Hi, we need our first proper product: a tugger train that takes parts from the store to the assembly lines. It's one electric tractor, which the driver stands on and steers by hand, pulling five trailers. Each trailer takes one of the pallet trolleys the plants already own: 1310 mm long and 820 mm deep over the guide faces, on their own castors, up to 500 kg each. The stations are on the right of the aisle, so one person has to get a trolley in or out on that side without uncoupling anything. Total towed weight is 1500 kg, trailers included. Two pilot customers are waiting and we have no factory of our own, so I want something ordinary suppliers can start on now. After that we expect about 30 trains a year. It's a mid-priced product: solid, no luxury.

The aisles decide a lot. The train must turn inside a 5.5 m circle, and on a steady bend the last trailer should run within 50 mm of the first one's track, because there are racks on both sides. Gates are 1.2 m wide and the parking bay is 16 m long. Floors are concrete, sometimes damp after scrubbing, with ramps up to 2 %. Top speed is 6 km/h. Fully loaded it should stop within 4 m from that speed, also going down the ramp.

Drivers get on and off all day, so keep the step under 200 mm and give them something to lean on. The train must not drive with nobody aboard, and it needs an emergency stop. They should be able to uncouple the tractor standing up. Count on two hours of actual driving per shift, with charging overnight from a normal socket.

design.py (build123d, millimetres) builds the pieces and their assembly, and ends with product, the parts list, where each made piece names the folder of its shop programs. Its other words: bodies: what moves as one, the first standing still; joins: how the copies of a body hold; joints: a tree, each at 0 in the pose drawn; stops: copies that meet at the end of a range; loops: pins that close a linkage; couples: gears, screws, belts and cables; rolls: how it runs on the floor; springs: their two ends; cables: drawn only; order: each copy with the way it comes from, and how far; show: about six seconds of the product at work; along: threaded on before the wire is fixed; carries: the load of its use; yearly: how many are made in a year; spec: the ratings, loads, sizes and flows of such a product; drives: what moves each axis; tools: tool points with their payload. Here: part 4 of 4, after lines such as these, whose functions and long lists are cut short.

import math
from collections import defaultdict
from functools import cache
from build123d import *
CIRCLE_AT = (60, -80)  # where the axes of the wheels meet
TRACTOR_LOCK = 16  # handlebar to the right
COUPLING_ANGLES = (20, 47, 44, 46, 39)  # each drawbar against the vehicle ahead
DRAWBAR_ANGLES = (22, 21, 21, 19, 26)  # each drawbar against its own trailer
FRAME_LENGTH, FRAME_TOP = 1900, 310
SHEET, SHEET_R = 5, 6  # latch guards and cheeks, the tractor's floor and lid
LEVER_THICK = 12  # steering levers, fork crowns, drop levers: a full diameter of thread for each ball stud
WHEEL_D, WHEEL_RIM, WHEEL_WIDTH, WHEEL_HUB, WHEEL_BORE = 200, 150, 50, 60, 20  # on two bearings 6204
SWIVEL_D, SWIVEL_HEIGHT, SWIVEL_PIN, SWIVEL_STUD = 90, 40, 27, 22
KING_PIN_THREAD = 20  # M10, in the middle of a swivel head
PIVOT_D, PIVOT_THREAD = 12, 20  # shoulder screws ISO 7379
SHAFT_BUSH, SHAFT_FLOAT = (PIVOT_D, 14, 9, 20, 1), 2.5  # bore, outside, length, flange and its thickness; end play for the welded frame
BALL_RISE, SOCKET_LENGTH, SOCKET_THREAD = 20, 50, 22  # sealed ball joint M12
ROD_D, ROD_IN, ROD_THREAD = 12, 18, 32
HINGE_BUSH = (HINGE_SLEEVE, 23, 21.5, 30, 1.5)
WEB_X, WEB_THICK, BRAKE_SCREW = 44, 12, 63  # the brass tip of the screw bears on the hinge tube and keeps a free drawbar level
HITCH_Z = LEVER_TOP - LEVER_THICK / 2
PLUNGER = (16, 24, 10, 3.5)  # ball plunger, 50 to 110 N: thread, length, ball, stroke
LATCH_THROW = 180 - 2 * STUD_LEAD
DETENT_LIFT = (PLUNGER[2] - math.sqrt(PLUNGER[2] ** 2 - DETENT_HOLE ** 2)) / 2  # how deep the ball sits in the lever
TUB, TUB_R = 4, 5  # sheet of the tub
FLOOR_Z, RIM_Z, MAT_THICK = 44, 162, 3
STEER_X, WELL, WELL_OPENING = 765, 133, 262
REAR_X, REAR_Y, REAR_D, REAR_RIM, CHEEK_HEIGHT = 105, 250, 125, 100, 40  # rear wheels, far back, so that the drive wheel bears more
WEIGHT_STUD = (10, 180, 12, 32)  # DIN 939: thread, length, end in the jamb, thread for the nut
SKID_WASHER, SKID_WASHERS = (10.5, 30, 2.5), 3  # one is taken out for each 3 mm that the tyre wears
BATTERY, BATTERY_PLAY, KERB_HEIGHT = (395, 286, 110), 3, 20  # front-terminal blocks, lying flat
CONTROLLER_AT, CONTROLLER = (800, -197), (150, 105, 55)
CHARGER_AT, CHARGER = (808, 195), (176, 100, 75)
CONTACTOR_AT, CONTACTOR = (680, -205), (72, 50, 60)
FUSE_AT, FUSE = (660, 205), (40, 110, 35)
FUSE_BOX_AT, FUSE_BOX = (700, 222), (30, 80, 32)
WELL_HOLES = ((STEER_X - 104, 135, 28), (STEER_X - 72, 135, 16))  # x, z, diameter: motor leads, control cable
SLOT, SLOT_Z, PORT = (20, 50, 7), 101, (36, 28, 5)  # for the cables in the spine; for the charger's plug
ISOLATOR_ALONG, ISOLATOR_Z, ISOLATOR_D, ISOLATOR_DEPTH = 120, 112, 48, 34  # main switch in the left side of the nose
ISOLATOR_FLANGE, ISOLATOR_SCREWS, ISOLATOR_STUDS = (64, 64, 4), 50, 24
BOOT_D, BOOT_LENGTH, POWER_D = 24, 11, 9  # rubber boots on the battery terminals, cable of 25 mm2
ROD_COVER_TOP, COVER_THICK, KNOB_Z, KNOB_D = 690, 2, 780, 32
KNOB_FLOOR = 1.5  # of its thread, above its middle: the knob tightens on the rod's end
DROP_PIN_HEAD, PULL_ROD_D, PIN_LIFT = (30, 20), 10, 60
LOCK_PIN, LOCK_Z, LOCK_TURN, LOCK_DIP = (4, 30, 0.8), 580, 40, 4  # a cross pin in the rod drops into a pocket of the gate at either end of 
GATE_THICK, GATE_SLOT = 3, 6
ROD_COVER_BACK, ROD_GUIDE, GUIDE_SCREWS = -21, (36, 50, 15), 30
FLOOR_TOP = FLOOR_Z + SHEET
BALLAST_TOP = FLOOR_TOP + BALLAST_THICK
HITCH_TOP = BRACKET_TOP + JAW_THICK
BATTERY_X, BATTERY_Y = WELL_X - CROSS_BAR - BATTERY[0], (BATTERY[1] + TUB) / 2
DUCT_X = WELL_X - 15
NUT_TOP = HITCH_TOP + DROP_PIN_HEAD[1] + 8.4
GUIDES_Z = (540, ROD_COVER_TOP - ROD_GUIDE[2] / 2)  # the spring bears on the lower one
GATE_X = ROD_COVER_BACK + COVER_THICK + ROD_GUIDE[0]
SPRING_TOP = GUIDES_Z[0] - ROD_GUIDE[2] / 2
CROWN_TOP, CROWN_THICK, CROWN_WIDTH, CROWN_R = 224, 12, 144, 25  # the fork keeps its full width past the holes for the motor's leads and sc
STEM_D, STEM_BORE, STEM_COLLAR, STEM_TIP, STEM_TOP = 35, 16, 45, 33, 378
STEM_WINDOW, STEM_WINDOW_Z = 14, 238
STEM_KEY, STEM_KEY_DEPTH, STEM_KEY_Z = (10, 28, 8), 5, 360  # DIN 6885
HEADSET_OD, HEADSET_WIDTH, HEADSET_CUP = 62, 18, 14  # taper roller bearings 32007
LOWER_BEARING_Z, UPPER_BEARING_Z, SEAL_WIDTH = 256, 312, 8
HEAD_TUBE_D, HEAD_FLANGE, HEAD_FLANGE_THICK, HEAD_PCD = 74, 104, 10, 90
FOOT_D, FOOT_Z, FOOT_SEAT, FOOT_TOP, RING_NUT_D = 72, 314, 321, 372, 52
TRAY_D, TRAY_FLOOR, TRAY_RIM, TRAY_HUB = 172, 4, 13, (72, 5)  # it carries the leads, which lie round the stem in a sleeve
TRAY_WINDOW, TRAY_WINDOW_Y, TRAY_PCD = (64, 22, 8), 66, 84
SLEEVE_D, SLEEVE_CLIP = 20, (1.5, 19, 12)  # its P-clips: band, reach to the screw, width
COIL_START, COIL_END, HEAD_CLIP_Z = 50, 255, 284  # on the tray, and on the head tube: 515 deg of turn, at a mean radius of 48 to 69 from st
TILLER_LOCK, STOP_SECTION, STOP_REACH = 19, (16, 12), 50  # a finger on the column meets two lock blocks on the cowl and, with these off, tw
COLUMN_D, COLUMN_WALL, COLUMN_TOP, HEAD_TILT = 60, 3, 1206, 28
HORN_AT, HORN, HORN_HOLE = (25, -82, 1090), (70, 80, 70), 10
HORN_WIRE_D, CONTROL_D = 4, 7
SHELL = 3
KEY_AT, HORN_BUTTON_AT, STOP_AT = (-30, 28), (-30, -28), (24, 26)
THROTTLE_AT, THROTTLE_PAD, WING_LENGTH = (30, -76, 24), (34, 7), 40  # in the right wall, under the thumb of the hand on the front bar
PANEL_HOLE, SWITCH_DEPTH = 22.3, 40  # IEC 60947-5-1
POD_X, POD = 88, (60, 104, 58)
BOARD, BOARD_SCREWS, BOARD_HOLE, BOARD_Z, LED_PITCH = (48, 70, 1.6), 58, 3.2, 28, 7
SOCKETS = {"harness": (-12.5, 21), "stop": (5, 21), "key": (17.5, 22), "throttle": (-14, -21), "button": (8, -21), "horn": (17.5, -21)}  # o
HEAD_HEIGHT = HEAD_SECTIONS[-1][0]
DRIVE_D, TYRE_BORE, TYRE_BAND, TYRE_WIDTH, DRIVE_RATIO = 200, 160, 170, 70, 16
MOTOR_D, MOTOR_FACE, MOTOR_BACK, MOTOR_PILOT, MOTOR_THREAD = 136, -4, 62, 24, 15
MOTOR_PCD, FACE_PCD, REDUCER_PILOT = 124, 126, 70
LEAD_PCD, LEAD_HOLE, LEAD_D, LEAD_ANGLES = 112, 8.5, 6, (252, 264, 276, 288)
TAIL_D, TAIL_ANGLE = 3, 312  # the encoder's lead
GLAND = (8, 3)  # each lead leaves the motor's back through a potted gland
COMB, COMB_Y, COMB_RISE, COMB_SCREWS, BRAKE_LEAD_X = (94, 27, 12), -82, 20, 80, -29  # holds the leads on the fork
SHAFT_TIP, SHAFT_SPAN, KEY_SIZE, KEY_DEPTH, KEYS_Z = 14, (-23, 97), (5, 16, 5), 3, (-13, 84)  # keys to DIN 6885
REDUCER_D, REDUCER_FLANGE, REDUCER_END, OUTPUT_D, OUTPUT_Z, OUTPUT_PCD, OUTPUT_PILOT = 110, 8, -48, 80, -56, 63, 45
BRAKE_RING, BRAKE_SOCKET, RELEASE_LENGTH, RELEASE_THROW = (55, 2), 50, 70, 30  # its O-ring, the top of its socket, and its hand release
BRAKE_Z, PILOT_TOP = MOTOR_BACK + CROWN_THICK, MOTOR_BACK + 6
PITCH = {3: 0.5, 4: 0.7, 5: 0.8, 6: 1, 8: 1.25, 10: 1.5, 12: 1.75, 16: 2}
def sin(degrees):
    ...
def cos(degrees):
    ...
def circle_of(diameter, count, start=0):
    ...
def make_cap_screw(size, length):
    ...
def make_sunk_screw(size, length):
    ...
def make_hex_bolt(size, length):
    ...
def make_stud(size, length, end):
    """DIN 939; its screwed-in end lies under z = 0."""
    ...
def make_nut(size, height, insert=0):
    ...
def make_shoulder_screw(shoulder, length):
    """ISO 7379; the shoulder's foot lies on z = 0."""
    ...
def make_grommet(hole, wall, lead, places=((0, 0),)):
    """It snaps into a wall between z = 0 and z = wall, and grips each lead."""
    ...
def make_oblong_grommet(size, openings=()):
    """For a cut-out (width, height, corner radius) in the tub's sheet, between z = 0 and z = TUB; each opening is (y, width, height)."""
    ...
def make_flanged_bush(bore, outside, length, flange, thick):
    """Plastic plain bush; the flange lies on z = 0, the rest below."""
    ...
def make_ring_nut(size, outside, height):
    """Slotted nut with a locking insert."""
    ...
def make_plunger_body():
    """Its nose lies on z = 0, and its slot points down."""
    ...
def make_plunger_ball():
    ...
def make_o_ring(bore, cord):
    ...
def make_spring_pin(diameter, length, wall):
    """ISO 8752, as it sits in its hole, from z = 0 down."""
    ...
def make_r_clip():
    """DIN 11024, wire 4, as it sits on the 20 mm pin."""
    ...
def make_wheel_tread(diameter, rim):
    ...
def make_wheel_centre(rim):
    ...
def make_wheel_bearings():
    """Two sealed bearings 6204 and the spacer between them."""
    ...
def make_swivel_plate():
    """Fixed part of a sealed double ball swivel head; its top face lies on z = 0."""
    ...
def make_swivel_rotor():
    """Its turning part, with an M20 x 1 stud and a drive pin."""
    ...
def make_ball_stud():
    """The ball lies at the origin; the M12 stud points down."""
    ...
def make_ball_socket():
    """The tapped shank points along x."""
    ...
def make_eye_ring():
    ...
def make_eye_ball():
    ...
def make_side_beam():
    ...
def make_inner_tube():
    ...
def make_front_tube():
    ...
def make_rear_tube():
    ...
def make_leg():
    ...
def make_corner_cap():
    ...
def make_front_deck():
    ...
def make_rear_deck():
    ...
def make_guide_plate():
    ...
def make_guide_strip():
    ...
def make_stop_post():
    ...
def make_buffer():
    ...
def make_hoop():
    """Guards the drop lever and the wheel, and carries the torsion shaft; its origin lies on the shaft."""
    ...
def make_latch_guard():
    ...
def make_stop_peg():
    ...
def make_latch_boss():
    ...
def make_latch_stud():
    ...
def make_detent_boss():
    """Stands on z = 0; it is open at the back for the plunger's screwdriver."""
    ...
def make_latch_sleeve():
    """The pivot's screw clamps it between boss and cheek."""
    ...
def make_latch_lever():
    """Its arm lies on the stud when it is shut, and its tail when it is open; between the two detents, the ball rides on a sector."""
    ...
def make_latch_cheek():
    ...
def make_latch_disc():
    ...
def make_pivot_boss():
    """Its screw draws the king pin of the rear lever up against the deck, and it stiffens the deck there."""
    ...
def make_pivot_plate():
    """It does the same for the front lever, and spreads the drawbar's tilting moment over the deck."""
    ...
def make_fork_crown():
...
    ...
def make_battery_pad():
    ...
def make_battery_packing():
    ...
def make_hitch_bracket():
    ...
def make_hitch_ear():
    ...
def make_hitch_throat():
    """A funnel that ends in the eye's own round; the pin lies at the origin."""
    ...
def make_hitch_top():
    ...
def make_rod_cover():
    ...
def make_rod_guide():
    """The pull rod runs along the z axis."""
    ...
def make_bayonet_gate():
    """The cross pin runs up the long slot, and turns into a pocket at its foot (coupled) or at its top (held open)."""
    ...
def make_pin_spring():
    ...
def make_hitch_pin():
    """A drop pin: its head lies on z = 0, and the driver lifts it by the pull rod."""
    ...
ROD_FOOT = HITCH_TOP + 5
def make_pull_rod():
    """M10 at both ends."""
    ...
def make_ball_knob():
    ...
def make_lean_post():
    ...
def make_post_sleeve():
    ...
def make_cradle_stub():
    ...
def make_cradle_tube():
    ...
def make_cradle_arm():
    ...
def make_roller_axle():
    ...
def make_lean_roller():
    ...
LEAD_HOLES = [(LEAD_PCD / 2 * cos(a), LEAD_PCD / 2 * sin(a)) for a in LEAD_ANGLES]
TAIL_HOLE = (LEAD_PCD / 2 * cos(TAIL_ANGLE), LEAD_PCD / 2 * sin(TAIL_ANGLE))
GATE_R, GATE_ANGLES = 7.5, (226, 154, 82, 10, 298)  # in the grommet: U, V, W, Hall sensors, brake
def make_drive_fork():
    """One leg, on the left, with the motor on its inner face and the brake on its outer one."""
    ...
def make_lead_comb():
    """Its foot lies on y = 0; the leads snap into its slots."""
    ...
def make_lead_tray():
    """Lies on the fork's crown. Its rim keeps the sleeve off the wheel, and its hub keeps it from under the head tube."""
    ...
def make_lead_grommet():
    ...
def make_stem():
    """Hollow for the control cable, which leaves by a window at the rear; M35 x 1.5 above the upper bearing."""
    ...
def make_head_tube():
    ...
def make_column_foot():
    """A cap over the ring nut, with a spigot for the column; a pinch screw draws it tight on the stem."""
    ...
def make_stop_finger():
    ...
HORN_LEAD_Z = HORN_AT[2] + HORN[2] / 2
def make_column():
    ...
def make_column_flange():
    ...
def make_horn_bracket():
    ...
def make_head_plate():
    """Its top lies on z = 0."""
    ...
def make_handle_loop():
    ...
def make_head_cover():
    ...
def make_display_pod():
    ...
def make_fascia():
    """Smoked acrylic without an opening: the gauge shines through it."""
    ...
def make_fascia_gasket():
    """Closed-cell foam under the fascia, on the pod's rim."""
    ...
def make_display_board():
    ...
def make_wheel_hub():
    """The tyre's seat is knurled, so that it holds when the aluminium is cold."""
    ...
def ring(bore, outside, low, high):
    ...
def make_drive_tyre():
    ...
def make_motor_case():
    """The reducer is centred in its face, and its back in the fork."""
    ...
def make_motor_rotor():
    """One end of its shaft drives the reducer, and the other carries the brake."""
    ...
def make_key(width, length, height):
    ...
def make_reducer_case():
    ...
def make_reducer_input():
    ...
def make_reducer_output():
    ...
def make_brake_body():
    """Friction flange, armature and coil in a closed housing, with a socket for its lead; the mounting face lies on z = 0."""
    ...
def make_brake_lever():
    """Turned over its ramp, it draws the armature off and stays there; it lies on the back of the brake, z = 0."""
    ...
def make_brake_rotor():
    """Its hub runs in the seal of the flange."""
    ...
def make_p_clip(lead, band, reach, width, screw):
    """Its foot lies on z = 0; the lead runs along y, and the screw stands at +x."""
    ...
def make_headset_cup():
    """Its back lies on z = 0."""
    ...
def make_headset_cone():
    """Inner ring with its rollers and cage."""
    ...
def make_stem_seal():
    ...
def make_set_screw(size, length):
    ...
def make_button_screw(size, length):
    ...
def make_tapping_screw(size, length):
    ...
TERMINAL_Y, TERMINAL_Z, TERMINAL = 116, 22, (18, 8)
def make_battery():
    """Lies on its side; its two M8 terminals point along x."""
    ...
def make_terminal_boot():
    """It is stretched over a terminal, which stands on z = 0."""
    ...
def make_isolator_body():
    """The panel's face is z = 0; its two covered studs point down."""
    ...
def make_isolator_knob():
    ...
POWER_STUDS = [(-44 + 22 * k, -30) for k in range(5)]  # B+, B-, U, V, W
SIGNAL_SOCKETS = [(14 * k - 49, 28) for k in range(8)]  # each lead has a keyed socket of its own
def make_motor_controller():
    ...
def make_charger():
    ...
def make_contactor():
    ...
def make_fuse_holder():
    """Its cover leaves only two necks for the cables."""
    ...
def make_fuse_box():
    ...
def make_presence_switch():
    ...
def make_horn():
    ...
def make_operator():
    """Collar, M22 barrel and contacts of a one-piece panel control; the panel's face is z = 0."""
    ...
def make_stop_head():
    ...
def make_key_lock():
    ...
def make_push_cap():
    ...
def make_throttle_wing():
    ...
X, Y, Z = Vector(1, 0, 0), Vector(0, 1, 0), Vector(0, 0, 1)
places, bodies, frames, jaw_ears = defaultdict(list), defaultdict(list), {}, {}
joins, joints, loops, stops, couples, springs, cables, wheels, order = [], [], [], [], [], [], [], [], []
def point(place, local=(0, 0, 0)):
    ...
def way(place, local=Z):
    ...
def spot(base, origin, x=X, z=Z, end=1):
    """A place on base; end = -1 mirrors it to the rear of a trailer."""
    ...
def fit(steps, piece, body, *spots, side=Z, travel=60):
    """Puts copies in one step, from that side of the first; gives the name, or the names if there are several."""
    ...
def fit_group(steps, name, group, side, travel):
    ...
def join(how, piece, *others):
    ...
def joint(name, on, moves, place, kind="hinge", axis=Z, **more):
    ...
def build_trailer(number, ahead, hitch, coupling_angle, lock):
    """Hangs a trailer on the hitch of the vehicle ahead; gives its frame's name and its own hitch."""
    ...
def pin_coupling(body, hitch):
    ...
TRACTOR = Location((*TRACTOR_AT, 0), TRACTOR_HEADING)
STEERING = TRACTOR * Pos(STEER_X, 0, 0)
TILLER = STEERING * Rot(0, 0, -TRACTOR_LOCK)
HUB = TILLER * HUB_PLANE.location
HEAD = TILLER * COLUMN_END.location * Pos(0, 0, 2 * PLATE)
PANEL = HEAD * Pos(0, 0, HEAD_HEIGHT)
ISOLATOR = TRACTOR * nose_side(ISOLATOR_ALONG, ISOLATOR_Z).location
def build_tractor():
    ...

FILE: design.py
def drop_hitch_pin(hitch_top):
    """A spring holds it in a bayonet pocket, down or up; the driver lifts the knob a little and turns it to free it."""
    pull, locked = [], TRACTOR * Rot(0, 0, -LOCK_TURN / 2)
    head = locked * Pos(0, 0, HITCH_TOP)
    pin = fit(pull, "Hitch pin", "hitch pin", head)
    rod = fit(pull, "Pull rod", "hitch pin", locked * Pos(0, 0, ROD_FOOT), travel=25)
    fit(pull, "Nut M10", "hitch pin", head * Pos(0, 0, DROP_PIN_HEAD[1]), travel=430)
    spring = fit(pull, "Pin spring", "tractor", TRACTOR * Pos(0, 0, NUT_TOP), travel=430)
    for z in GUIDES_Z:
        fit(pull, "Rod guide", "tractor", TRACTOR * Pos(0, 0, z), travel=KNOB_Z + 20 - z)
    finger = fit(pull, "Lock pin", "hitch pin", spot(locked, (LOCK_PIN[1] - PULL_ROD_D / 2, 0, LOCK_Z), Y, X), travel=15)
    join("press", rod, finger)
    gate = fit(pull, "Bayonet gate", "tractor", TRACTOR, side=way(Rot(0, 0, -LOCK_TURN / 2), X), travel=15)
    screws = [(k * GUIDE_SCREWS / 2, z) for k in (1, -1) for z in GUIDES_Z]
    fit(pull, "Tapping screw", "tractor", *[spot(TRACTOR, (GATE_X + GATE_THICK, y, z), Z, X) for y, z in screws], travel=25)
    fit(pull, "Ball knob", "hitch pin", TRACTOR * Pos(0, 0, KNOB_Z - KNOB_FLOOR), travel=25)
    fit_group(order, "hitch pin set", pull, Z, 520)
    fit(order, "Tapping screw", "tractor", *[spot(TRACTOR, (ROD_COVER_BACK, y, z), Z, -X) for y, z in screws], travel=25)
    joint("hitch pin", "tractor", "hitch pin", head, "turn-slide", range={"slide": [0, PIN_LIFT], "turn": [0, LOCK_TURN]},
          after={"hitch pin.slide": LOCK_DIP, "hitch pin.turn": LOCK_TURN}, holds_by=[finger, gate])
    stops.extend({"joint": f"hitch pin.{move}", "at": at, "between": pair} for move, at, pair in (
        ("slide", 0, [pin, hitch_top]), ("slide", PIN_LIFT, [finger, gate]), ("turn", 0, [finger, gate]), ("turn", LOCK_TURN, [finger, gate])))
    springs.append({"copy": spring, "from": ["hitch pin", list(point(TRACTOR, (0, 0, NUT_TOP)))], "to": ["tractor", list(point(TRACTOR, (0, 0, SPRING_TOP)))]})


drive_motor, tractor_hitch = build_tractor()
vehicle, hitch = "tractor", TRACTOR * Pos(0, 0, HITCH_Z)
for number, angles in enumerate(zip(COUPLING_ANGLES, DRAWBAR_ANGLES), 1):
    trailer, next_hitch = build_trailer(number, vehicle, hitch, *angles)
    if number == 1:
        drop_hitch_pin(tractor_hitch)
    else:
        pin_coupling(vehicle, hitch)
    vehicle, hitch = trailer, next_hitch
pin_coupling(vehicle, hitch)


# ================================================================ wiring
def cable(diameter, colour, *legs):
    """Each leg is (body, place, point, ...); the cable runs smoothly through all the points."""
    points = [(body, point(place, local)) for body, place, *local_points in legs for local in local_points]
    at = [p for _, p in points]
    ways = [((b - a).normalized() + (c - b).normalized()).normalized() for a, b, c in zip([at[0] * 2 - at[1]] + at, at, at[1:] + [at[-1] * 2 - at[-2]])]
    cables.append({"d": diameter, "finish": f"{colour} rubber", "through": [[body, list(p), list(w)] for (body, p), w in zip(points, ways)]})


def in_tub(*points):
    return ("tractor", TRACTOR, *points)


def wire_tub():
    """Battery cables and the leads that stay in the tub; gives the motor's studs and the controller's sockets."""
    pole_x, pole_y, middle = BATTERY_X + BATTERY[0] - 12, BATTERY_Y + TERMINAL_Y, FLOOR_TOP + BATTERY[2] / 2
    high, low, duct = middle + TERMINAL_Z, middle - TERMINAL_Z, DUCT_X
    top, fuse_top, relay_top = BALLAST_TOP + CONTROLLER[2], BALLAST_TOP + FUSE[2], BALLAST_TOP + CONTACTOR[2]
    plus, minus, *phases = [(CONTROLLER_AT[0] + x, CONTROLLER_AT[1] + y, top) for x, y in POWER_STUDS]
    sockets = [(CONTROLLER_AT[0] + x, CONTROLLER_AT[1] + y, top) for x, y in SIGNAL_SOCKETS]
    fuse_in, fuse_out = ((FUSE_AT[0], FUSE_AT[1] + k * 26, fuse_top) for k in (1, -1))
    relay_in, relay_out = ((CONTACTOR_AT[0], CONTACTOR_AT[1] + k * 14, relay_top) for k in (1, -1))
    box_in, box_charge, box_control = ((FUSE_BOX_AT[0], FUSE_BOX_AT[1] + 16 * k, BALLAST_TOP + FUSE_BOX[2]) for k in (-1, 0, 1))
    charger = CHARGER_AT[0] - CHARGER[0] / 2 + 18

    def over(stud, rise, back=0):
        return stud[0] - back, stud[1], stud[2] + rise

    def across(z):
        return [(duct, y, z) for y in (120, 40, -40, -120)]

    def switch(side):
        """The lugs on the main switch point to the rear."""
        return "tractor", ISOLATOR, (30, side * ISOLATOR_STUDS / 2, 3 - ISOLATOR_DEPTH), (7, side * ISOLATOR_STUDS / 2, 4 - ISOLATOR_DEPTH)
    cable(POWER_D, "red", in_tub((pole_x, pole_y, high), (pole_x + 22, pole_y, high), (640, 290, high)), switch(1))
    cable(POWER_D, "red", in_tub(fuse_in, (fuse_in[0], fuse_in[1] + 14, fuse_top + 12), (fuse_in[0] - 4, 282, fuse_top - 2)), switch(-1))
    cable(POWER_D, "black", in_tub((pole_x, pole_y, low), (duct - 6, pole_y - 6, low + 1), (duct, pole_y - 50, 85), *across(85), (duct, 50 - pole_y, 85), (duct - 6, 6 - pole_y, low + 1), (pole_x, -pole_y, low)))
    cable(POWER_D, "red", in_tub(fuse_out, over(fuse_out, 12, 12), (duct + 6, 160, 104), *across(97), (duct + 16, -170, 122), over(relay_in, 12, 20), relay_in))
    cable(POWER_D, "red", in_tub(relay_out, over(relay_out, 12, -14), over(plus, 16, 16), plus))
    cable(POWER_D, "black", in_tub((pole_x, -pole_y, high), (pole_x + 40, -pole_y, high + 2), (730, 10 - pole_y, 146), over(minus, 17, 10), minus))
    cable(4, "red", in_tub(fuse_out, over(fuse_out, 16, -8), over(box_in, 19, 8), box_in))
    cable(4, "red", in_tub((charger, FUSE_BOX_AT[1], 130), (charger - 18, FUSE_BOX_AT[1], 130), over(box_charge, 14, -4), box_charge))
    cable(4, "black", in_tub((charger, CHARGER_AT[1] - 10, 136), (690, CHARGER_AT[1] - 10, 136), (duct + 14, 166, 124), *across(107), (duct + 8, -190, 126), (660, -240, 150), (750, -244, 156), (777, -240, 146), minus))
    cable(4, "grey", in_tub((charger, CHARGER_AT[1], 142), (690, CHARGER_AT[1], 142), (duct + 14, 172, 131), *across(113), (duct + 14, -196, 146), (720, -203, 157), (770, -200, 157), (815, -190, 156), over(sockets[6], 15, 3), sockets[6]))
    cable(3, "red", in_tub(box_control, over(box_control, 30, 4), (670, 205, 149), (duct + 14, 172, 138), *across(119), (duct + 12, -202, 151), (720, -209, 157), (770, -206, 157), (828, -194, 157), over(sockets[7], 16, 4), sockets[7]))
    cable(4, "grey", in_tub((CONTACTOR_AT[0] + CONTACTOR[0] / 2 - 14, CONTACTOR_AT[1] + 12, 113), (716, -190, 119), (730, -182, 136), over(sockets[0], 10, 9), sockets[0]))
    x, y = PRESENCE_LEAD  # its lead lies in a long loop beside the battery, so that the lid can be lifted and set aside
    cable(LEAD_D, "grey", in_tub((x, y, RIM_Z + SHEET), (x, y, RIM_Z), (x, y, RIM_Z - 6), (x - 25, y, 128), (x - 60, y, 122), (290, y, 122), (255, y, 116), (235, y, 94), (255, y, 72), (290, y, 66),
                                 (500, y, 66), (545, y, 72), (610, y + 10, 104), (680, y + 40, 138), (770, -256, 148), (812, -240, 156), (821, -194, 151), sockets[5]))
    return phases, sockets


def gate(x, z, bend):
    """Down the right wall of the wheel well, out through a grommet, and forward."""
    wall = -WELL - TUB / 2
    return [*[(x + a / 30, wall + 6 + bend * sin(a), z + bend - bend * cos(a)) for a in (75, 50, 25, 0)], (x, wall, z),
            *[(x + bend - bend * cos(a), wall - 6 - bend * sin(a), z) for a in (0, 30, 60, 85)]]


def lane(path, angle, offset, twist=0):
    """The way of one lead of a bundle, so far from its middle; the angle is that at the bundle's end."""
    path, points = [Vector(p) for p in path], []
    for k, (before, here, after) in enumerate(zip(path[:1] + path, path, path[1:] + path[-1:])):
        along, turned = (after - before).normalized(), angle - twist * (1 - k / (len(path) - 1))
        out = Z.cross(along).normalized()
        points.append(here + (out * cos(turned) + along.cross(out) * sin(turned)) * offset)
    return points


def coil(angle=0, offset=0):
    """A lane in the sleeve: from the clip in the tray clockwise round the stem and over its own start, through the clip on the head tube,
    and down the corner of the cowl. The turns close or open in the tray as the tiller swings from stop to stop."""
    band, reach, width = SLEEVE_CLIP
    wide, tight = TRAY_PCD / 2 + reach, (HEAD_TUBE_D + SLEEVE_D) / 2 + band
    low, high = CROWN_TOP + TRAY_FLOOR + SLEEVE_D / 2 + band, HEAD_CLIP_Z - reach
    start, end = COIL_START - TRACTOR_LOCK, COIL_END - 720
    turns = []
    for share in (k / 12 for k in range(1, 12)):
        radius, climb = wide + (tight - wide) * (1 - cos(180 * share ** 4)) / 2, min(1, max(0, 2 * share - 0.5))
        turns.append(Vector(radius, 0, low + (high - low) * (1 - cos(180 * climb)) / 2).rotate(Axis.Z, start + share * (end - start)))
    first, last = ([Vector(radius, k * width / 2, z).rotate(Axis.Z, at) for k in (1, 0, -1)] for radius, z, at in ((wide, low, start), (tight, high, end)))
    points = lane([*first, *turns, *last, (-44, -48, 263), (-69, -68, 250), (-88, -85, 217)], angle, offset, 72)
    return [("tiller", STEERING, *points[:8]), ("tractor", STEERING, *points[8:])]


def wire_drive(phases, sockets):
    """The leads climb the fork through the comb, go up into the tray and round the stem in their sleeve, and leave the wheel well by its right wall."""
    rise, gland = BRAKE_Z + COMB_RISE, MOTOR_BACK + GLAND[1]
    starts = [[("tiller", HUB, (x, y, gland), (x, y, BRAKE_Z), (x, y - 6, rise - 6))] for x, y in LEAD_HOLES]
    starts.append([("tiller", HUB, (BRAKE_LEAD_X, -BRAKE_SOCKET, rise + 2), (BRAKE_LEAD_X, -BRAKE_SOCKET - 10, rise + 2))])
    starts.append([("tiller", HUB, (*TAIL_HOLE, gland), (*TAIL_HOLE, BRAKE_Z + 2), (4 - BRAKE_LEAD_X, -58, rise - 2))])
    slots = [x for x, _ in LEAD_HOLES] + [BRAKE_LEAD_X, -BRAKE_LEAD_X]
    ends = [((x - 16, y + 12, z + 18), (x, y, z)) for x, y, z in phases] + [((x - 18, y + aside, z + 18), (x, y, z)) for (x, y, z), aside in ((sockets[4], 0), (sockets[2], -4), (sockets[3], -8))]
    leads = [(LEAD_D, colour, angle, (CONTROL_D + LEAD_D) / 2, GATE_R) for colour, angle in zip(("orange",) * 3 + ("grey",) * 2, GATE_ANGLES)] + [(TAIL_D, "grey", 334, 8, 0)]
    for start, x, end, (diameter, colour, angle, in_sleeve, in_gate) in zip(starts, slots, ends, leads):
        cable(diameter, colour, *start, ("tiller", HUB, *[(x, COMB_Y + y, rise) for y in (6, 0, -6)]),
              ("tiller", TILLER, (0.95 * x, rise - 8, 207), (0.8 * x, TRAY_WINDOW_Y + 2 - x / 30, CROWN_TOP + 2)), *coil(angle, in_sleeve),
              in_tub(*lane(gate(*WELL_HOLES[0][:2], 28), angle, in_gate), *end))
    cable(SLEEVE_D, "black", *coil())


def wire_head(socket):
    """The control cable runs up the stem and the column; it and the leads of the controls come round the ends of the display board and plug in on top."""
    board = PANEL * Pos(POD_X, 0, BOARD_Z)
    bend, floor, front = 3 * CONTROL_D, -BOARD_Z, (STEM_BORE - CONTROL_D) / 2 - 0.5

    def plug(name):
        """From the hole in the pod's floor."""
        x, y = SOCKETS[name]
        side, lane = math.copysign(1, y), math.copysign(max(abs(x), 10), x)
        return [(0.55 * x, 9 * side, floor - SHELL - 2), (0.55 * x, 11 * side, floor + SHELL + 3), (lane, 30 * side, -13), (lane, 42 * side, 0), (lane, 42 * side, 11), ((x + lane) / 2, 31.5 * side, 21.5),
                (x, y, 11), (x, y, BOARD[2])]
    cores = plug("harness")  # the sheath ends under the board
    cable(3.5, "grey", ("tiller", board, *cores[1:]))
    cable(CONTROL_D, "grey", ("tiller", board, *cores[1::-1]), ("tiller", HEAD, (62, 2, 28), (26, -2, 14), (4, 0, 2), (0, 0, -14)),
          ("tiller", TILLER, (0, 0, COLUMN_TOP - 60), (0, 0, FOOT_TOP + 20), (front, 0, 300), (front, 0, STEM_WINDOW_Z + bend + 4), *[(front - bend + bend * cos(a), 0, STEM_WINDOW_Z + bend - bend * sin(a)) for a in (0, 45, 90)],
           (-STEM_COLLAR / 2, 0, STEM_WINDOW_Z), (-39, 7, STEM_WINDOW_Z), (-43, 24, STEM_WINDOW_Z - 1), (-29, 42, STEM_WINDOW_Z - 1), (10, 50, STEM_WINDOW_Z + 1)), *coil(),
          in_tub(*gate(*WELL_HOLES[1][:2], bend)[:-1], (socket[0] - 18, socket[1] + 10, socket[2] + 17), socket))
    for name, (x, y), side in (("stop", STOP_AT, 1), ("key", KEY_AT, 1), ("button", HORN_BUTTON_AT, -1)):
        tab = Vector(x + 5, y - 4 * side, HEAD_HEIGHT - SWITCH_DEPTH)
        cable(3.5, "black", ("tiller", HEAD, tab, tab + (2, -side, -8), tab + (16, -8 * side, -17), (66, 14 * side, 16), (88, 10 * side, 38)), ("tiller", board, *plug(name)))
    tab = Vector(THROTTLE_AT) + (5, SWITCH_DEPTH, 4)
    cable(3.5, "black", ("tiller", HEAD, tab, tab + (3, 9, 0), tab + (18, 20, 2), (76, -12, 44)), ("tiller", board, *plug("throttle")))
    cable(HORN_WIRE_D, "black", ("tiller", TILLER, (0, HORN_AT[1] + HORN[1] / 2, HORN_LEAD_Z), (0, 4 - COLUMN_D / 2, HORN_LEAD_Z), (0, 7 - COLUMN_D / 2, HORN_LEAD_Z), (0, -11, HORN_LEAD_Z + 14)),
          ("tiller", HEAD, (0, -9, -14), (5, -9, 2), (28, -8, 8), (76, -6, 20)), ("tiller", board, *plug("horn")))


motor_studs, signal_sockets = wire_tub()
wire_drive(motor_studs, signal_sockets)
wire_head(signal_sockets[1])


def placed(piece, part):
    return [place * part for place in places[piece]]


if __name__ == "__main__":
    assembly = Compound(children=[
        *placed("Floor", make_floor()),  # Floor
        *placed("Wheel well", make_wheel_well()),  # Wheel well
        *placed("Well side", make_well_side()),  # Well side
        *placed("Hitch wall", make_hitch_wall()),  # Hitch wall
        *placed("Spine", make_spine()),  # Spine
        *placed("Bulkhead", make_bulkhead()),  # Bulkhead
        *placed("Cross bar", make_cross_bar()),  # Cross bar
        *placed("Battery kerb", make_battery_kerb()),  # Battery kerb
        *placed("Wheel cheek", make_wheel_cheek()),  # Wheel cheek
        *placed("Ballast plate", make_ballast_plate()),  # Ballast plate
        *placed("Skirt", make_skirt()),  # Skirt
        *placed("Right skirt", make_right_skirt()),  # Right skirt
        *placed("Door jamb", make_door_jamb()),  # Door jamb
        *placed("Lid lug", make_lid_lug()),  # Lid lug
        *placed("Cowl", make_cowl()),  # Cowl
        *placed("Cowl front", make_cowl_front()),  # Cowl front

        *placed("Cowl end", make_cowl_end()),  # Cowl end
        *placed("Steering stop", make_steering_stop()),  # Steering stop
        *placed("Battery packing", make_battery_packing()),  # Battery packing
        *placed("Lead grommet", make_lead_grommet()),  # Lead grommet
        *placed("Control grommet", make_grommet(WELL_HOLES[1][2], TUB, CONTROL_D)),  # Control grommet
        *placed("Slot grommet", make_oblong_grommet(SLOT, [(0, SLOT[0] - 4, SLOT[1] - 4)])),  # Slot grommet
        *placed("Inlet cap", make_oblong_grommet(PORT)),  # Inlet cap
        *placed("Motor case", make_motor_case()),  # Motor case
        *placed("Lead seal", ring(LEAD_D, LEAD_HOLE + 0.5, 0, SHEET)),  # Lead seal
        *placed("Motor rotor", make_motor_rotor()),  # Motor rotor
        *placed("Key", make_key(*KEY_SIZE)),  # Key
        *placed("Reducer case", make_reducer_case()),  # Reducer case
        *placed("Reducer input", make_reducer_input()),  # Reducer input
        *placed("Reducer output", make_reducer_output()),  # Reducer output
        *placed("Cap screw M5x20", make_cap_screw(5, 20)),  # Cap screw M5x20
        *placed("Drive fork", make_drive_fork()),  # Drive fork
        *placed("Stem", make_stem()),  # Stem
        *placed("Stem grommet", ring(CONTROL_D, STEM_WINDOW + 0.5, 0, 6)),  # Stem grommet
        *placed("Lead tray", make_lead_tray()),  # Lead tray
        *placed("Sleeve clip", make_p_clip(SLEEVE_D, *SLEEVE_CLIP, 5)),  # Sleeve clip
        *placed("Button screw M5x12", make_button_screw(5, 12)),  # Button screw M5x12
        *placed("Cap screw M6x25", make_cap_screw(6, 25)),  # Cap screw M6x25
        *placed("Cap screw M8x20", make_cap_screw(8, 20)),  # Cap screw M8x20
        *placed("Brake body", make_brake_body()),  # Brake body
        *placed("Brake rotor", make_brake_rotor()),  # Brake rotor
        *placed("Brake lever", make_brake_lever()),  # Brake lever
        *placed("Brake O-ring", make_o_ring(*BRAKE_RING)),  # Brake O-ring
        *placed("Cap screw M4x50", make_cap_screw(4, 50)),  # Cap screw M4x50
        *placed("Lead comb", make_lead_comb()),  # Lead comb
        *placed("Cap screw M5x35", make_cap_screw(5, 35)),  # Cap screw M5x35
        *placed("Wheel hub", make_wheel_hub()),  # Wheel hub
        *placed("Drive tyre", make_drive_tyre()),  # Drive tyre
        *placed("Tyre band", ring(TYRE_BORE, TYRE_BAND, -TYRE_WIDTH / 2, TYRE_WIDTH / 2)),  # Tyre band
        *placed("Head tube", make_head_tube()),  # Head tube
        *placed("Headset cup", make_headset_cup()),  # Headset cup
        *placed("Headset cone", make_headset_cone()),  # Headset cone
        *placed("Stem seal", make_stem_seal()),  # Stem seal
        *placed("Ring nut", make_ring_nut(STEM_D, RING_NUT_D, FOOT_SEAT - UPPER_BEARING_Z)),  # Ring nut
        *placed("Felt ring", ring(HEADSET_OD + 1, FOOT_D, 0, FOOT_Z - UPPER_BEARING_Z)),  # Felt ring
        *placed("Cap screw M8x16", make_cap_screw(8, 16)),  # Cap screw M8x16
        *placed("Hatch cover", make_hatch_cover()),  # Hatch cover
        *placed("Button screw M4x6", make_button_screw(4, 6)),  # Button screw M4x6
        *placed("Weight stud", make_stud(*WEIGHT_STUD[:3])),  # Weight stud
        *placed("Nose cover", make_nose_cover()),  # Nose cover
        *placed("Nose weight", make_nose_weight()),  # Nose weight
        *placed("Rear wheel tread", make_wheel_tread(REAR_D, REAR_RIM)),  # Rear wheel tread
        *placed("Rear wheel centre", make_wheel_centre(REAR_RIM)),  # Rear wheel centre
        *placed("Rear wheel bearings", make_wheel_bearings()),  # Rear wheel bearings
        *placed("Rear axle", make_rear_axle()),  # Rear axle
        *placed("Rear axle bolt", make_hex_bolt(12, 25)),  # Rear axle bolt
        *placed("Skid washer", ring(*SKID_WASHER[:2], 0, SKID_WASHER[2])),  # Skid washer
        *placed("Skid", make_skid()),  # Skid
        *placed("Skid screw", make_sunk_screw(10, 35)),  # Skid screw
        *placed("Cap screw M10x35", make_cap_screw(10, 35)),  # Cap screw M10x35
        *placed("Axle sleeve", make_axle_sleeve()),  # Axle sleeve
        *placed("Axle bolt", make_hex_bolt(12, 95)),  # Axle bolt
        *placed("Lock nut M12", make_nut(12, 10.8, 3.6)),  # Lock nut M12
        *placed("Motor controller", make_motor_controller()),  # Motor controller
        *placed("Cap screw M5x12", make_cap_screw(5, 12)),  # Cap screw M5x12
        *placed("Charger", make_charger()),  # Charger
        *placed("Contactor", make_contactor()),  # Contactor
        *placed("Fuse holder", make_fuse_holder()),  # Fuse holder
        *placed("Fuse box", make_fuse_box()),  # Fuse box
        *placed("Isolator body", make_isolator_body()),  # Isolator body
        *placed("Isolator knob", make_isolator_knob()),  # Isolator knob
        *placed("Button screw M4x8", make_button_screw(4, 8)),  # Button screw M4x8
        *placed("Battery", make_battery()),  # Battery
        *placed("Terminal boot", make_terminal_boot()),  # Terminal boot
        *placed("Lid", make_lid()),  # Lid
        *placed("Battery pad", make_battery_pad()),  # Battery pad
        *placed("Presence switch", make_presence_switch()),  # Presence switch
        *placed("Foot mat", make_foot_mat()),  # Foot mat
        *placed("Button screw M6x12", make_button_screw(6, 12)),  # Button screw M6x12
        *placed("Column foot", make_column_foot()),  # Column foot
        *placed("Column", make_column()),  # Column
        *placed("Column flange", make_column_flange()),  # Column flange
        *placed("Horn bracket", make_horn_bracket()),  # Horn bracket
        *placed("Stop finger", make_stop_finger()),  # Stop finger
        *placed("Stem key", make_key(*STEM_KEY)),  # Stem key
        *placed("Head plate", make_head_plate()),  # Head plate
        *placed("Handle loop", make_handle_loop()),  # Handle loop
        *placed("Cap screw M6x16", make_cap_screw(6, 16)),  # Cap screw M6x16
        *placed("Head cover", make_head_cover()),  # Head cover
        *placed("Stop button body", make_operator()),  # Stop button body
        *placed("Stop button head", make_stop_head()),  # Stop button head
        *placed("Panel nut", ring(22, 29, 0, 6)),  # Panel nut
        *placed("Key switch body", make_operator()),  # Key switch body
        *placed("Key switch lock", make_key_lock()),  # Key switch lock
        *placed("Horn button body", make_operator()),  # Horn button body
        *placed("Horn button cap", make_push_cap()),  # Horn button cap
        *placed("Throttle body", make_operator()),  # Throttle body
        *placed("Throttle wing", make_throttle_wing()),  # Throttle wing
        *placed("Display pod", make_display_pod()),  # Display pod
        *placed("Tapping screw", make_tapping_screw(4.2, 19)),  # Tapping screw
        *placed("Display board", make_display_board()),  # Display board
        *placed("Board screw", make_tapping_screw(2.9, 9.5)),  # Board screw
        *placed("Fascia", make_fascia()),  # Fascia
        *placed("Fascia gasket", make_fascia_gasket()),  # Fascia gasket
        *placed("Horn grommet", make_grommet(HORN_HOLE, COLUMN_WALL + 1, HORN_WIRE_D)),  # Horn grommet
        *placed("Horn", make_horn()),  # Horn
        *placed("Lock block", make_lock_block()),  # Lock block
        *placed("Cap screw M6x30", make_cap_screw(6, 30)),  # Cap screw M6x30
        *placed("Hitch bracket", make_hitch_bracket()),  # Hitch bracket
        *placed("Hitch throat", make_hitch_throat()),  # Hitch throat
        *placed("Hitch ear", make_hitch_ear()),  # Hitch ear
        *placed("Hitch top", make_hitch_top()),  # Hitch top
        *placed("Rod cover", make_rod_cover()),  # Rod cover
        *placed("Cap screw M12x20", make_cap_screw(12, 20)),  # Cap screw M12x20
        *placed("Lean post", make_lean_post()),  # Lean post
        *placed("Post sleeve", make_post_sleeve()),  # Post sleeve
        *placed("Post bolt", make_hex_bolt(10, 85)),  # Post bolt
        *placed("Lock nut M10", make_nut(10, 8.4, 3)),  # Lock nut M10
        *placed("Cradle tube", make_cradle_tube()),  # Cradle tube
        *placed("Cradle stub", make_cradle_stub()),  # Cradle stub
        *placed("Cradle arm", make_cradle_arm()),  # Cradle arm
        *placed("Roller axle", make_roller_axle()),  # Roller axle
        *placed("Lean roller", make_lean_roller()),  # Lean roller
        *placed("Button screw M8x20", make_button_screw(8, 20)),  # Button screw M8x20
        *placed("Cradle bolt", make_hex_bolt(10, 80)),  # Cradle bolt
        *placed("Side beam", make_side_beam()),  # Side beam
        *placed("Inner tube", make_inner_tube()),  # Inner tube
        *placed("Front tube", make_front_tube()),  # Front tube
        *placed("Corner cap", make_corner_cap()),  # Corner cap
        *placed("Leg", make_leg()),  # Leg
        *placed("Front deck", make_front_deck()),  # Front deck
        *placed("Guide plate", make_guide_plate()),  # Guide plate
        *placed("Stop post", make_stop_post()),  # Stop post
        *placed("Hoop", make_hoop()),  # Hoop
        *placed("Latch stud", make_latch_stud()),  # Latch stud
        *placed("Latch boss", make_latch_boss()),  # Latch boss
        *placed("Detent boss", make_detent_boss()),  # Detent boss
        *placed("Latch guard", make_latch_guard()),  # Latch guard
        *placed("Stop peg", make_stop_peg()),  # Stop peg
        *placed("Rear tube", make_rear_tube()),  # Rear tube
        *placed("Rear deck", make_rear_deck()),  # Rear deck
        *placed("Hitch plate", make_hitch_plate()),  # Hitch plate
        *placed("Swivel plate", make_swivel_plate()),  # Swivel plate
        *placed("Swivel rotor", make_swivel_rotor()),  # Swivel rotor
        *placed("Swivel bolt", make_hex_bolt(10, 35)),  # Swivel bolt
        *placed("Pivot plate", make_pivot_plate()),  # Pivot plate
        *placed("Pivot plate screw", make_sunk_screw(10, 30)),  # Pivot plate screw
        *placed("Pivot boss", make_pivot_boss()),  # Pivot boss
        *placed("Pivot boss screw", make_button_screw(10, 25)),  # Pivot boss screw
        *placed("Front lever", make_front_lever()),  # Front lever
        *placed("Hinge tube", make_hinge_tube()),  # Hinge tube
        *placed("Hinge bush", make_flanged_bush(*HINGE_BUSH)),  # Hinge bush
        *placed("Fork crown", make_fork_crown()),  # Fork crown
        *placed("Fork cheek", make_fork_cheek()),  # Fork cheek
        *placed("Tie rod", make_tie_rod()),  # Tie rod
        *placed("Jam nut RH", make_nut(12, 6)),  # Jam nut RH
        *placed("Ball stud RH", make_ball_stud()),  # Ball stud RH
        *placed("Ball socket RH", make_ball_socket()),  # Ball socket RH
        *placed("Jam nut LH", make_nut(12, 6)),  # Jam nut LH
        *placed("Ball stud LH", make_ball_stud()),  # Ball stud LH
        *placed("Ball socket LH", make_ball_socket()),  # Ball socket LH
        *placed("Swivel nut", make_ring_nut(20, 32, 9.6)),  # Swivel nut
        *placed("Rear lever", make_rear_lever()),  # Rear lever
        *placed("Torsion shaft", make_torsion_shaft()),  # Torsion shaft
        *placed("Drop lever", make_drop_lever()),  # Drop lever
        *placed("Shaft bush", make_flanged_bush(*SHAFT_BUSH)),  # Shaft bush
        *placed("Cross link", make_cross_link()),  # Cross link
        *placed("Pivot screw", make_shoulder_screw(PIVOT_D, 16)),  # Pivot screw
        *placed("Wheel tread", make_wheel_tread(WHEEL_D, WHEEL_RIM)),  # Wheel tread
        *placed("Wheel centre", make_wheel_centre(WHEEL_RIM)),  # Wheel centre
        *placed("Wheel bearings", make_wheel_bearings()),  # Wheel bearings
        *placed("Guide strip", make_guide_strip()),  # Guide strip
        *placed("Strip screw", make_sunk_screw(6, 25)),  # Strip screw
        *placed("Lock nut M6", make_nut(6, 5.2, 1.8)),  # Lock nut M6
        *placed("Buffer", make_buffer()),  # Buffer
        *placed("Roller screw", make_shoulder_screw(8, 12)),  # Roller screw
        *placed("Plunger body", make_plunger_body()),  # Plunger body
        *placed("Plunger ball", make_plunger_ball()),  # Plunger ball
        *placed("Latch sleeve", make_latch_sleeve()),  # Latch sleeve
        *placed("Latch lever", make_latch_lever()),  # Latch lever
        *placed("Latch disc", make_latch_disc()),  # Latch disc
        *placed("Cap screw M8x35", make_cap_screw(8, 35)),  # Cap screw M8x35
        *placed("Lock nut M8", make_nut(8, 6.8, 2.4)),  # Lock nut M8
        *placed("Latch cheek", make_latch_cheek()),  # Latch cheek
        *placed("Hinge sleeve", make_hinge_sleeve()),  # Hinge sleeve
        *placed("Drawbar tongue", make_drawbar_tongue()),  # Drawbar tongue
        *placed("Drawbar web", make_drawbar_web()),  # Drawbar web
        *placed("Drawbar strap", make_drawbar_strap()),  # Drawbar strap
        *placed("Eye ring", make_eye_ring()),  # Eye ring
        *placed("Eye ball", make_eye_ball()),  # Eye ball
        *placed("Hinge bolt", make_hex_bolt(12, 160)),  # Hinge bolt
        *placed("Brake screw", make_set_screw(10, BRAKE_SCREW)),  # Brake screw
        *placed("Nut M10", make_nut(10, 8.4)),  # Nut M10
        *placed("Jaw back", make_jaw_back()),  # Jaw back
        *placed("Jaw throat", make_jaw_throat()),  # Jaw throat
        *placed("Jaw ear", make_jaw_ear()),  # Jaw ear
        *placed("Cap screw M12x25", make_cap_screw(12, 25)),  # Cap screw M12x25
        *placed("Hitch pin", make_hitch_pin()),  # Hitch pin
        *placed("Pull rod", make_pull_rod()),  # Pull rod
        *placed("Pin spring", make_pin_spring()),  # Pin spring
        *placed("Rod guide", make_rod_guide()),  # Rod guide
        *placed("Lock pin", make_spring_pin(*LOCK_PIN)),  # Lock pin
        *placed("Bayonet gate", make_bayonet_gate()),  # Bayonet gate
        *placed("Ball knob", make_ball_knob()),  # Ball knob
        *placed("Coupling pin", make_coupling_pin()),  # Coupling pin
        *placed("R-clip", make_r_clip()),  # R-clip
    ])

ORANGE, ZINC, BLACK = "#f56a0a paint", "zinc steel", "black paint"
S235, S355 = "mild steel S235", "structural steel S355"


def made(material, finish, *names):
    return {name: {"folder": name.lower().replace(" ", "_"), "material": material, "finish": finish} for name in names}


def unit(bought, parts):
    """parts: {piece: (material, finish, grams, threads ...)}"""
    return {name: {"bought": bought, "material": material, "finish": finish, "grams": grams, **({"threads": threads} if threads else {})}
            for name, (material, finish, grams, *threads) in parts.items()}


def thread(male, size, start, end, pitch=None):
    return {"male": male, "d": size, "pitch": pitch or PITCH[size], "from": list(start), "to": list(end)}


def panel_control(name, moving, bought, finish):
    return unit(bought, {f"{name} body": ("pa6", "black plastic", 26, thread(True, 22, (0, 0, -0.5), (0, 0, -14), 1.5)), f"{name} {moving}": ("pa6", finish, 16)})


def ball_joint(hand, word):
    return unit(f"sealed ball joint rod end M12 {word}-hand, with stud, 12 kN", {
        f"Ball socket {hand}": ("steel", ZINC, 85, thread(False, 12, (SOCKET_LENGTH, 0, 0), (SOCKET_LENGTH - SOCKET_THREAD, 0, 0))),
        f"Ball stud {hand}": ("hardened steel", ZINC, 55, thread(True, 12, (0, 0, -BALL_RISE), (0, 0, -BALL_RISE - LEVER_THICK - 1)))})


def wheel_unit(kind, bought, tread_finish, tread, centre):
    return unit(bought, {f"{kind} tread": ("polyurethane", tread_finish, tread), f"{kind} centre": ("aluminium", "#77797c paint", centre), f"{kind} bearings": ("bearing steel", "steel", 246)})


pieces = {
    **made(S355, ORANGE, "Side beam", "Inner tube", "Front tube", "Rear tube", "Leg", "Lean post", "Cradle stub", "Cradle tube", "Column", "Column foot",
           "Latch boss", "Detent boss", "Latch stud", "Stop peg", "Hitch plate", "Hitch wall", "Stop post", "Cowl", "Cross bar", "Steering stop", "Stop finger"),
    **made(S235, ORANGE, "Front deck", "Rear deck", "Corner cap", "Guide plate", "Hoop", "Latch guard", "Floor", "Ballast plate", "Skirt", "Right skirt", "Spine", "Wheel well", "Well side", "Battery kerb",
           "Wheel cheek", "Bulkhead", "Lid lug", "Cowl end", "Cradle arm", "Column flange", "Horn bracket", "Hatch cover", "Cowl front", "Door jamb", "Nose cover"),
    **made("aluminium 5052-H32", ORANGE, "Lid"),
    **made(S355, ZINC, "Front lever", "Rear lever", "Torsion shaft", "Drop lever", "Hinge tube", "Hinge sleeve", "Post sleeve", "Drawbar tongue", "Jaw back", "Jaw throat", "Jaw ear", "Tie rod", "Cross link", "Pull rod",
           "Fork crown", "Drawbar strap", "Drawbar web", "Latch sleeve", "Latch lever", "Latch cheek", "Drive fork", "Skid", "Pivot boss", "Pivot plate", "Lock block"),
    **made(S235, ZINC, "Fork cheek", "Hitch bracket", "Hitch throat", "Hitch ear", "Hitch top", "Rod cover", "Bayonet gate"),
    **made("steel C45", ZINC, "Head tube"),
    **made("stainless steel 304", "stainless steel", "Pin spring"),
    **made("steel C45", "blackened steel", "Axle sleeve", "Rear axle"),
    **made("alloy steel 42CrMo4", ZINC, "Coupling pin", "Hitch pin", "Stem"),
    **made(S235, BLACK, "Head plate", "Handle loop"),
    **made("aluminium 6061-T6", "aluminium", "Wheel hub", "Roller axle"),
    **made("acetal (POM)", "white plastic", "Guide strip", "Buffer", "Latch disc"),
    **made("acetal (POM)", "black plastic", "Rod guide", "Lead comb"),
    **made("PA12", "#25272b paint", "Head cover"),
    **made("PA12", "dark grey plastic", "Lead tray"),
    **made("PA12", ORANGE, "Display pod"),
    **made("acrylic", "#6d7076 plastic", "Fascia"),
    **made("rubber EPDM", "#74767c rubber", "Foot mat"),
    **made("foam", "black foam", "Battery pad", "Battery packing", "Fascia gasket"),
    **made("FR4", "green", "Display board"),
    **made(S235, ORANGE, "Nose weight"),
    **{name: {"bought": size, "finish": ZINC} for name, size in {
        "Swivel bolt": "ISO4017 M10x35", "Axle bolt": "ISO4017 M12x95", "Rear axle bolt": "ISO4017 M12x25", "Hinge bolt": "ISO4017 M12x160", "Post bolt": "ISO4017 M10x85", "Cradle bolt": "ISO4017 M10x80", "Nut M10": "ISO4032 M10",
        "Jam nut RH": "ISO4035 M12", "Lock nut M12": "ISO7040 M12", "Lock nut M10": "ISO7040 M10", "Lock nut M8": "ISO7040 M8", "Lock nut M6": "ISO7040 M6", "Strip screw": "ISO10642 M6x25",
        "Skid screw": "ISO10642 M10x35", "Pivot plate screw": "ISO10642 M10x30", "Pivot boss screw": "ISO7380 M10x25",
        "Cap screw M4x50": "ISO4762 M4x50", "Cap screw M5x12": "ISO4762 M5x12", "Cap screw M5x20": "ISO4762 M5x20", "Cap screw M5x35": "ISO4762 M5x35",
        "Cap screw M6x16": "ISO4762 M6x16", "Cap screw M6x25": "ISO4762 M6x25", "Cap screw M6x30": "ISO4762 M6x30",
        "Cap screw M8x16": "ISO4762 M8x16", "Cap screw M8x20": "ISO4762 M8x20", "Cap screw M8x35": "ISO4762 M8x35", "Cap screw M10x35": "ISO4762 M10x35", "Cap screw M12x20": "ISO4762 M12x20", "Cap screw M12x25": "ISO4762 M12x25",
        "Button screw M4x6": "ISO7380 M4x6", "Button screw M4x8": "ISO7380 M4x8", "Button screw M5x12": "ISO7380 M5x12", "Button screw M6x12": "ISO7380 M6x12", "Button screw M8x20": "ISO7380 M8x20",
        "Tapping screw": "TAPPING 4.2x19", "Board screw": "TAPPING 2.9x9.5"}.items()},
    **unit("shoulder screw 12 x 16, M10, ISO 7379, 12.9, zinc flake", {"Pivot screw": ("alloy steel 12.9", ZINC, 37, thread(True, 10, (0, 0, -3), (0, 0, -16)))}),
    **unit("shoulder screw 8 x 12, M6, ISO 7379, 12.9, zinc flake", {"Roller screw": ("alloy steel 12.9", ZINC, 12, thread(True, 6, (0, 0, -2), (0, 0, -11)))}),
    **unit("stud M10 x 180, DIN 939, 8.8, zinc-plated, set with thread lock", {
        "Weight stud": ("steel 8.8", ZINC, 114, thread(True, WEIGHT_STUD[0], (0, 0, 0), (0, 0, -WEIGHT_STUD[2])),
                        thread(True, WEIGHT_STUD[0], (0, 0, WEIGHT_STUD[1] - WEIGHT_STUD[3]), (0, 0, WEIGHT_STUD[1])))}),
    **{f"{name} grommet": {"bought": f"split rubber grommet for a {hole} mm hole", "material": "rubber EPDM", "finish": "black rubber", "grams": hole / 8}
       for name, hole in (("Lead", WELL_HOLES[0][2]), ("Control", WELL_HOLES[1][2]), ("Horn", HORN_HOLE))},
    **unit("oblong rubber grommet for a cut-out 20 x 50", {"Slot grommet": ("rubber EPDM", "black rubber", 4)}),
    **unit("rubber blanking cap for a cut-out 36 x 28", {"Inlet cap": ("rubber EPDM", "black rubber", 8)}),
    **unit("silicone wire seal 6 x 9 x 5", {"Lead seal": ("silicone", "grey rubber", 0.2)}),
    "Brake O-ring": {"bought": "ORING 55x2", "material": "rubber NBR", "finish": "black rubber"},
    **unit("large washer ISO7093 M10, 30 x 2.5, zinc steel", {"Skid washer": ("steel", ZINC, 12)}),
    **unit("split rubber cable bush 7 x 14.5 x 6", {"Stem grommet": ("rubber EPDM", "black rubber", 1)}),
    **unit("felt ring 63 x 72 x 3, self-adhesive", {"Felt ring": ("felt", "grey felt", 1)}),
    **unit("ball plunger M16 x 24, slot, stainless, 50 to 110 N", {
        "Plunger body": ("stainless steel 303", "stainless steel", 29, thread(True, PLUNGER[0], (0, 0, -PLUNGER[1]), (0, 0, 0))), "Plunger ball": ("hardened stainless steel", "steel", 4.1)}),
    **unit("flanged plain bush 12 x 14 x 9, flange 20, plastic", {"Shaft bush": ("filled pa6 with solid lubricant", "dark grey plastic", 1)}),
    **unit("flanged plain bush 20 x 23 x 21.5, flange 30, plastic", {"Hinge bush": ("filled pa6 with solid lubricant", "dark grey plastic", 3.6)}),
    **unit("set screw with brass tip M10 x 63, socket 5", {"Brake screw": ("steel, brass tip", ZINC, 31, thread(True, 10, (0, 0, 0), (0, 0, 2 - BRAKE_SCREW)))}),
    "R-clip": {"bought": "R-clip 4 mm, for 16 to 20 mm pin, DIN11024, zinc-plated", "material": "spring steel", "finish": ZINC, "grams": 18, "flexible": True},
    **wheel_unit("Wheel", "polyurethane wheel 200 x 50, bore 20, ball-bearing, aluminium centre, 500 kg", "#2f9bd0 rubber", 790, 950),
    **wheel_unit("Rear wheel", "polyurethane wheel 125 x 50, bore 20, ball-bearing, aluminium centre, 400 kg", "black rubber", 260, 520),
    **unit("sealed double ball bearing swivel head, plate 135 x 110, king pin tapped M10, stud M20 x 1, 500 kg", {
        "Swivel plate": ("steel", ZINC, 1150, thread(False, 10, (0, 0, 0), (0, 0, -KING_PIN_THREAD))),
        "Swivel rotor": ("steel", ZINC, 850, thread(True, 20, (0, 0, -SWIVEL_HEIGHT - 4), (0, 0, -SWIVEL_HEIGHT - SWIVEL_STUD), 1))}),
    **unit("self-locking ring nut M20 x 1", {"Swivel nut": ("steel", ZINC, 28, thread(False, 20, (0, 0, 0), (0, 0, 9.6), 1))}),
    **ball_joint("RH", "right"),
    **ball_joint("LH", "left"),
    **unit("thin nut M12, left-hand, ISO 4035", {"Jam nut LH": ("steel", ZINC, 8, thread(False, 12, (0, 0, 0), (0, 0, 6)))}),
    **unit("spherical plain bearing GE20 HO-2RS, 20 x 35 x 24", {"Eye ring": ("bearing steel", "steel", 35), "Eye ball": ("bearing steel", "chrome", 38)}),
    **unit("sealed brushless traction motor IP65, 136 x 66, 24 V 60 A, 4.3 N m, peak 12, 2600 rpm, two keyed shaft ends 14, Hall sensors, encoder of 32 pulses, thermistor", {
        "Motor case": ("aluminium", "black paint", 2500, *[thread(False, 6, (x, y, MOTOR_BACK), (x, y, MOTOR_BACK - MOTOR_THREAD)) for x, y in circle_of(MOTOR_PCD, 6)],
                       *[thread(False, 5, (x, y, MOTOR_FACE), (x, y, MOTOR_FACE + MOTOR_THREAD)) for x, y in circle_of(FACE_PCD, 6)]),
        "Motor rotor": ("steel", "steel", 1300)}),
    **unit("planetary wheel reducer 110, two stages, 16:1, 120 N m, peak 240, sealed output bearings for 600 kg", {
        "Reducer case": ("steel", "blackened steel", 2100), "Reducer input": ("steel", "steel", 60),
        "Reducer output": ("steel", "steel", 1100, *[thread(False, 8, (x, y, OUTPUT_Z), (x, y, OUTPUT_Z + 15)) for x, y in circle_of(OUTPUT_PCD, 6)])}),
    **unit("enclosed spring-applied brake IP66, 5 N m, 24 V 20 W, bore 14, 89 x 42, with friction flange, hub seal, M12 socket, and latching hand release with its switch", {
        "Brake body": ("steel", ZINC, 1300), "Brake rotor": ("steel hub, aluminium disc with linings", "black", 120), "Brake lever": ("steel", ZINC, 45)}),
    "Sleeve clip": {"bought": "nylon P-clip 20 mm, 12 wide, M5, black", "material": "pa6", "finish": "black plastic", "grams": 2, "flexible": True},
    **unit("parallel key A 5 x 5 x 16, DIN 6885", {"Key": ("steel C45", "steel", 3)}),
    **unit("parallel key A 10 x 8 x 28, DIN 6885", {"Stem key": ("steel C45", "steel", 16)}),
    **unit("press-on solid rubber traction tyre 200 x 70, steel band 160, 350 kg", {"Drive tyre": ("rubber NR", "black rubber", 700), "Tyre band": ("steel", "blackened steel", 1420)}),
    **unit("taper roller bearing 32007, 35 x 62 x 18", {"Headset cup": ("bearing steel", "steel", 74), "Headset cone": ("bearing steel", "steel", 150)}),
    **unit("shaft seal 45 x 62 x 8, NBR", {"Stem seal": ("rubber NBR", "black rubber", 19)}),
    **unit("self-locking ring nut M35 x 1.5", {"Ring nut": ("steel", ZINC, 72, thread(False, STEM_D, (0, 0, 0), (0, 0, 9), 1.5))}),
    **unit("slotted spring pin ISO 8752 4 x 30, heavy duty, 11.24 kN", {"Lock pin": ("spring steel", "blackened steel", 1.77)}),
    **unit("ball knob DIN 319 C32, M10, black", {"Ball knob": ("bakelite", "black plastic", 20, thread(False, 10, (0, 0, -13), (0, 0, KNOB_FLOOR)))}),
    **unit("foam roller pad 100 x 25 x 315, vinyl skin", {"Lean roller": ("foam", "#2b2c30 rubber", 310)}),
    **unit("sealed lead-acid battery 12 V 100 Ah, front terminals", {"Battery": ("ABS case", "dark grey plastic", 32000)}),
    **unit("sealed brushless traction controller IP65, 24 V, 70 A, peak 150 A, with brake and contactor outputs, two stop channels, low-voltage cut-off and a built-in yaw sensor", {"Motor controller": ("aluminium base, plastic cover", "black plastic", 1100)}),
    **unit("sealed on-board battery charger 24 V 12 A, double insulated, with drive interlock", {"Charger": ("aluminium", "aluminium", 1700)}),
    **unit("battery main switch 24 V 250 A, IP66, with red knob and covered studs", {"Isolator body": ("pa6", "black plastic", 190), "Isolator knob": ("pa6", "red plastic", 20)}),
    **unit("rubber terminal boot for M8 and 25 mm2", {"Terminal boot": ("rubber EPDM", "black rubber", 3)}),
    **unit("DC contactor 150 A, coil 24 V 8 W", {"Contactor": ("steel and plastic", "black plastic", 430)}),
    **unit("covered fuse holder with strip fuse 150 A", {"Fuse holder": ("bakelite", "red plastic", 130)}),
    **unit("sealed box with two blade fuses, 5 A and 20 A", {"Fuse box": ("pa6", "black plastic", 70)}),
    **unit("film presence switch 200 x 400, 24 V", {"Presence switch": ("PET", "black plastic", 110)}),
    **unit("horn 24 V 10 W", {"Horn": ("ABS", "black plastic", 280, thread(False, 8, (0, 0, 0), (0, 0, 14)))}),
    **unit("panel nut M22 x 1.5", {"Panel nut": ("pa6", "grey plastic", 3, thread(False, 22, (0, 0, 0), (0, 0, 6), 1.5))}),
    **panel_control("Stop button", "head", "latching mushroom emergency stop switch for a 3 mm panel, M22, 2 NC, 24 V 10 A", "red plastic"),
    **panel_control("Key switch", "lock", "on-off key switch for a 3 mm panel, M22, 1 NO, 24 V 10 A", "chrome"),
    **panel_control("Horn button", "cap", "push button switch 22 mm, momentary, 1 NO", "black plastic"),
    **panel_control("Throttle", "wing", "sealed Hall thumb throttle 22 mm, 5 V, forward and reverse, sprung to the middle, with enable contact", "dark grey plastic"),
}
pieces["Hitch pin"]["threads"] = [thread(False, 10, (0, 0, 20), (0, 0, 2))]
pieces["Drawbar web"]["threads"] = [thread(False, 10, (0, 0, WEB_THICK), (0, 0, 0))]
pieces["Pull rod"]["threads"] = [thread(True, 10, (0, 0, 0), (0, 0, ROD_THREAD))]


def towed(angle):
    """The tractor drives straight on, and the trailers follow so many degrees round their circle."""
    radius = (TRACTOR.position - CIRCLE_AT).dot(way(TRACTOR, Y))
    return {"roll": radius * math.radians(angle), "trailer 1 coupling": -angle}


def latches(angle, **meanwhile):
    """All latches leave their detents, swing to that angle and click in."""
    names = [name for name in bodies if name.endswith("latch")]
    lift, drop = ({"move": {f"{name} ball": stroke for name in names}, "seconds": 0.1} for stroke in (DETENT_LIFT, 0))
    return [lift, {"move": {**dict.fromkeys(names, angle), **meanwhile}, "seconds": 0.8}, drop]


product = {
    "name": "Tugger train with five track-following C-frame trailers",
    "yearly": 30,
    "pieces": pieces,
    "bodies": dict(bodies),
    "joins": joins,
    "joints": joints,
    "stops": stops,
    "loops": loops,
    "couples": couples,
    "springs": springs,
    "drives": [{"joint": "drive", "by": drive_motor, "rated": 60, "peak": 150, "speed": 955, "brake": True}],
    # Rails: BAT, 24 V from two 12 V 100 Ah blocks in series, main switch, 150 A fuse, contactor, 70 A (150 A peak) to the controller in 25 mm2;
    #   CONTROL, 24 V from behind the main fuse through a 5 A fuse, red 3 mm lead to the controller, and on up the control cable;
    #   RUN, 24 V 2 A from CONTROL through key switch and stop button; 5 V 50 mA from the regulator on the display board.
    # Motor: the controller's studs U, V, W, three orange leads. Hall sensors and thermistor: its inputs, one grey lead. Encoder: its encoder input, a grey 3 mm lead.
    # Brake (0.83 A) and contactor coil: its outputs, fed from RUN, a grey lead each; the stop button drops both. The brake's lead plugs in at the brake,
    #   and has two more cores for the switch of the hand release, which blocks driving.
    #   The button's second contact opens a pulsed loop, at which the controller switches both outputs off, whatever RUN does.
    # Presence switch: its interlock input, grey two-core lead. Charger: red lead to the 20 A fuse, black lead to the stud B-, grey two-core interlock lead.
    # Key, stop button, horn button, horn, throttle with its enable contact: six different plugs on the display board; seven-core 7 mm cable from there to the controller.
    # The black 20 mm cable is the braided sleeve in which the six leads of the drive and the control cable go round the stem.
    # From its yaw sensor and the encoder, the controller takes the train to be in a bend until the last trailer has left it, 14 m on. So long it keeps the side
    #   acceleration under 0.4 m/s2 and the side force at a coupling under 275 N, at which an empty trailer holds its track on a dry floor. In the train's circle
    #   that is 3.3 km/h and 370 N at the hitch, against a drag of 220 N on a smooth floor and 295 N on paving; from a radius of 4 m on, the rated pull is free.
    "cables": cables,
    "order": order,

    # Any one bay takes a trolley of 500 kg; the tractor draws 1500 kg in all, trailers included, on level floors and ramps to 2 %; the loaded trailers go first.
    # The nose weights keep the drive wheel's grip while the hitch pulls, on a damp ramp down to a friction of 0.4.
    "tools": [{"on": f"Side beam-{number}", "at": list(point(frame, (0, 0, FRAME_TOP))), "payload_kg": 500} for number, frame in enumerate(frames.values(), 1)],
    "rolls": {"along": list(way(TRACTOR, X)), "wheels": wheels},
    "show": [
        *latches(LATCH_THROW, **{"key switch": -90, "steering": TRACTOR_LOCK}),
        {"move": {"throttle": 20}, "seconds": 0.2},
        {"move": towed(COUPLING_ANGLES[0]), "seconds": 2.4},
        {"move": {"throttle": 0, "steering": TRACTOR_LOCK + TILLER_LOCK}, "seconds": 0.7},
        {"move": {"steering": TRACTOR_LOCK - TILLER_LOCK}, "seconds": 1},
        *latches(0, steering=TRACTOR_LOCK)],
    "carries": [{"on": ["Lid-1"], "newtons": 1200}],
    "spec": {
        "grams": 738000,
        "volts": 24, "watts": 1200,
        "loads": [{"on": "Jaw ear-1", "newtons": 5000, "way": list(way(frames["trailer 1"], -X))},
                  {"on": "Latch disc-1", "newtons": 500, "way": list(way(frames["trailer 1"], -Y))},
                  {"joint": "steering", "newton_metres": 30}, {"joint": "drive", "newton_metres": 150}]},
}
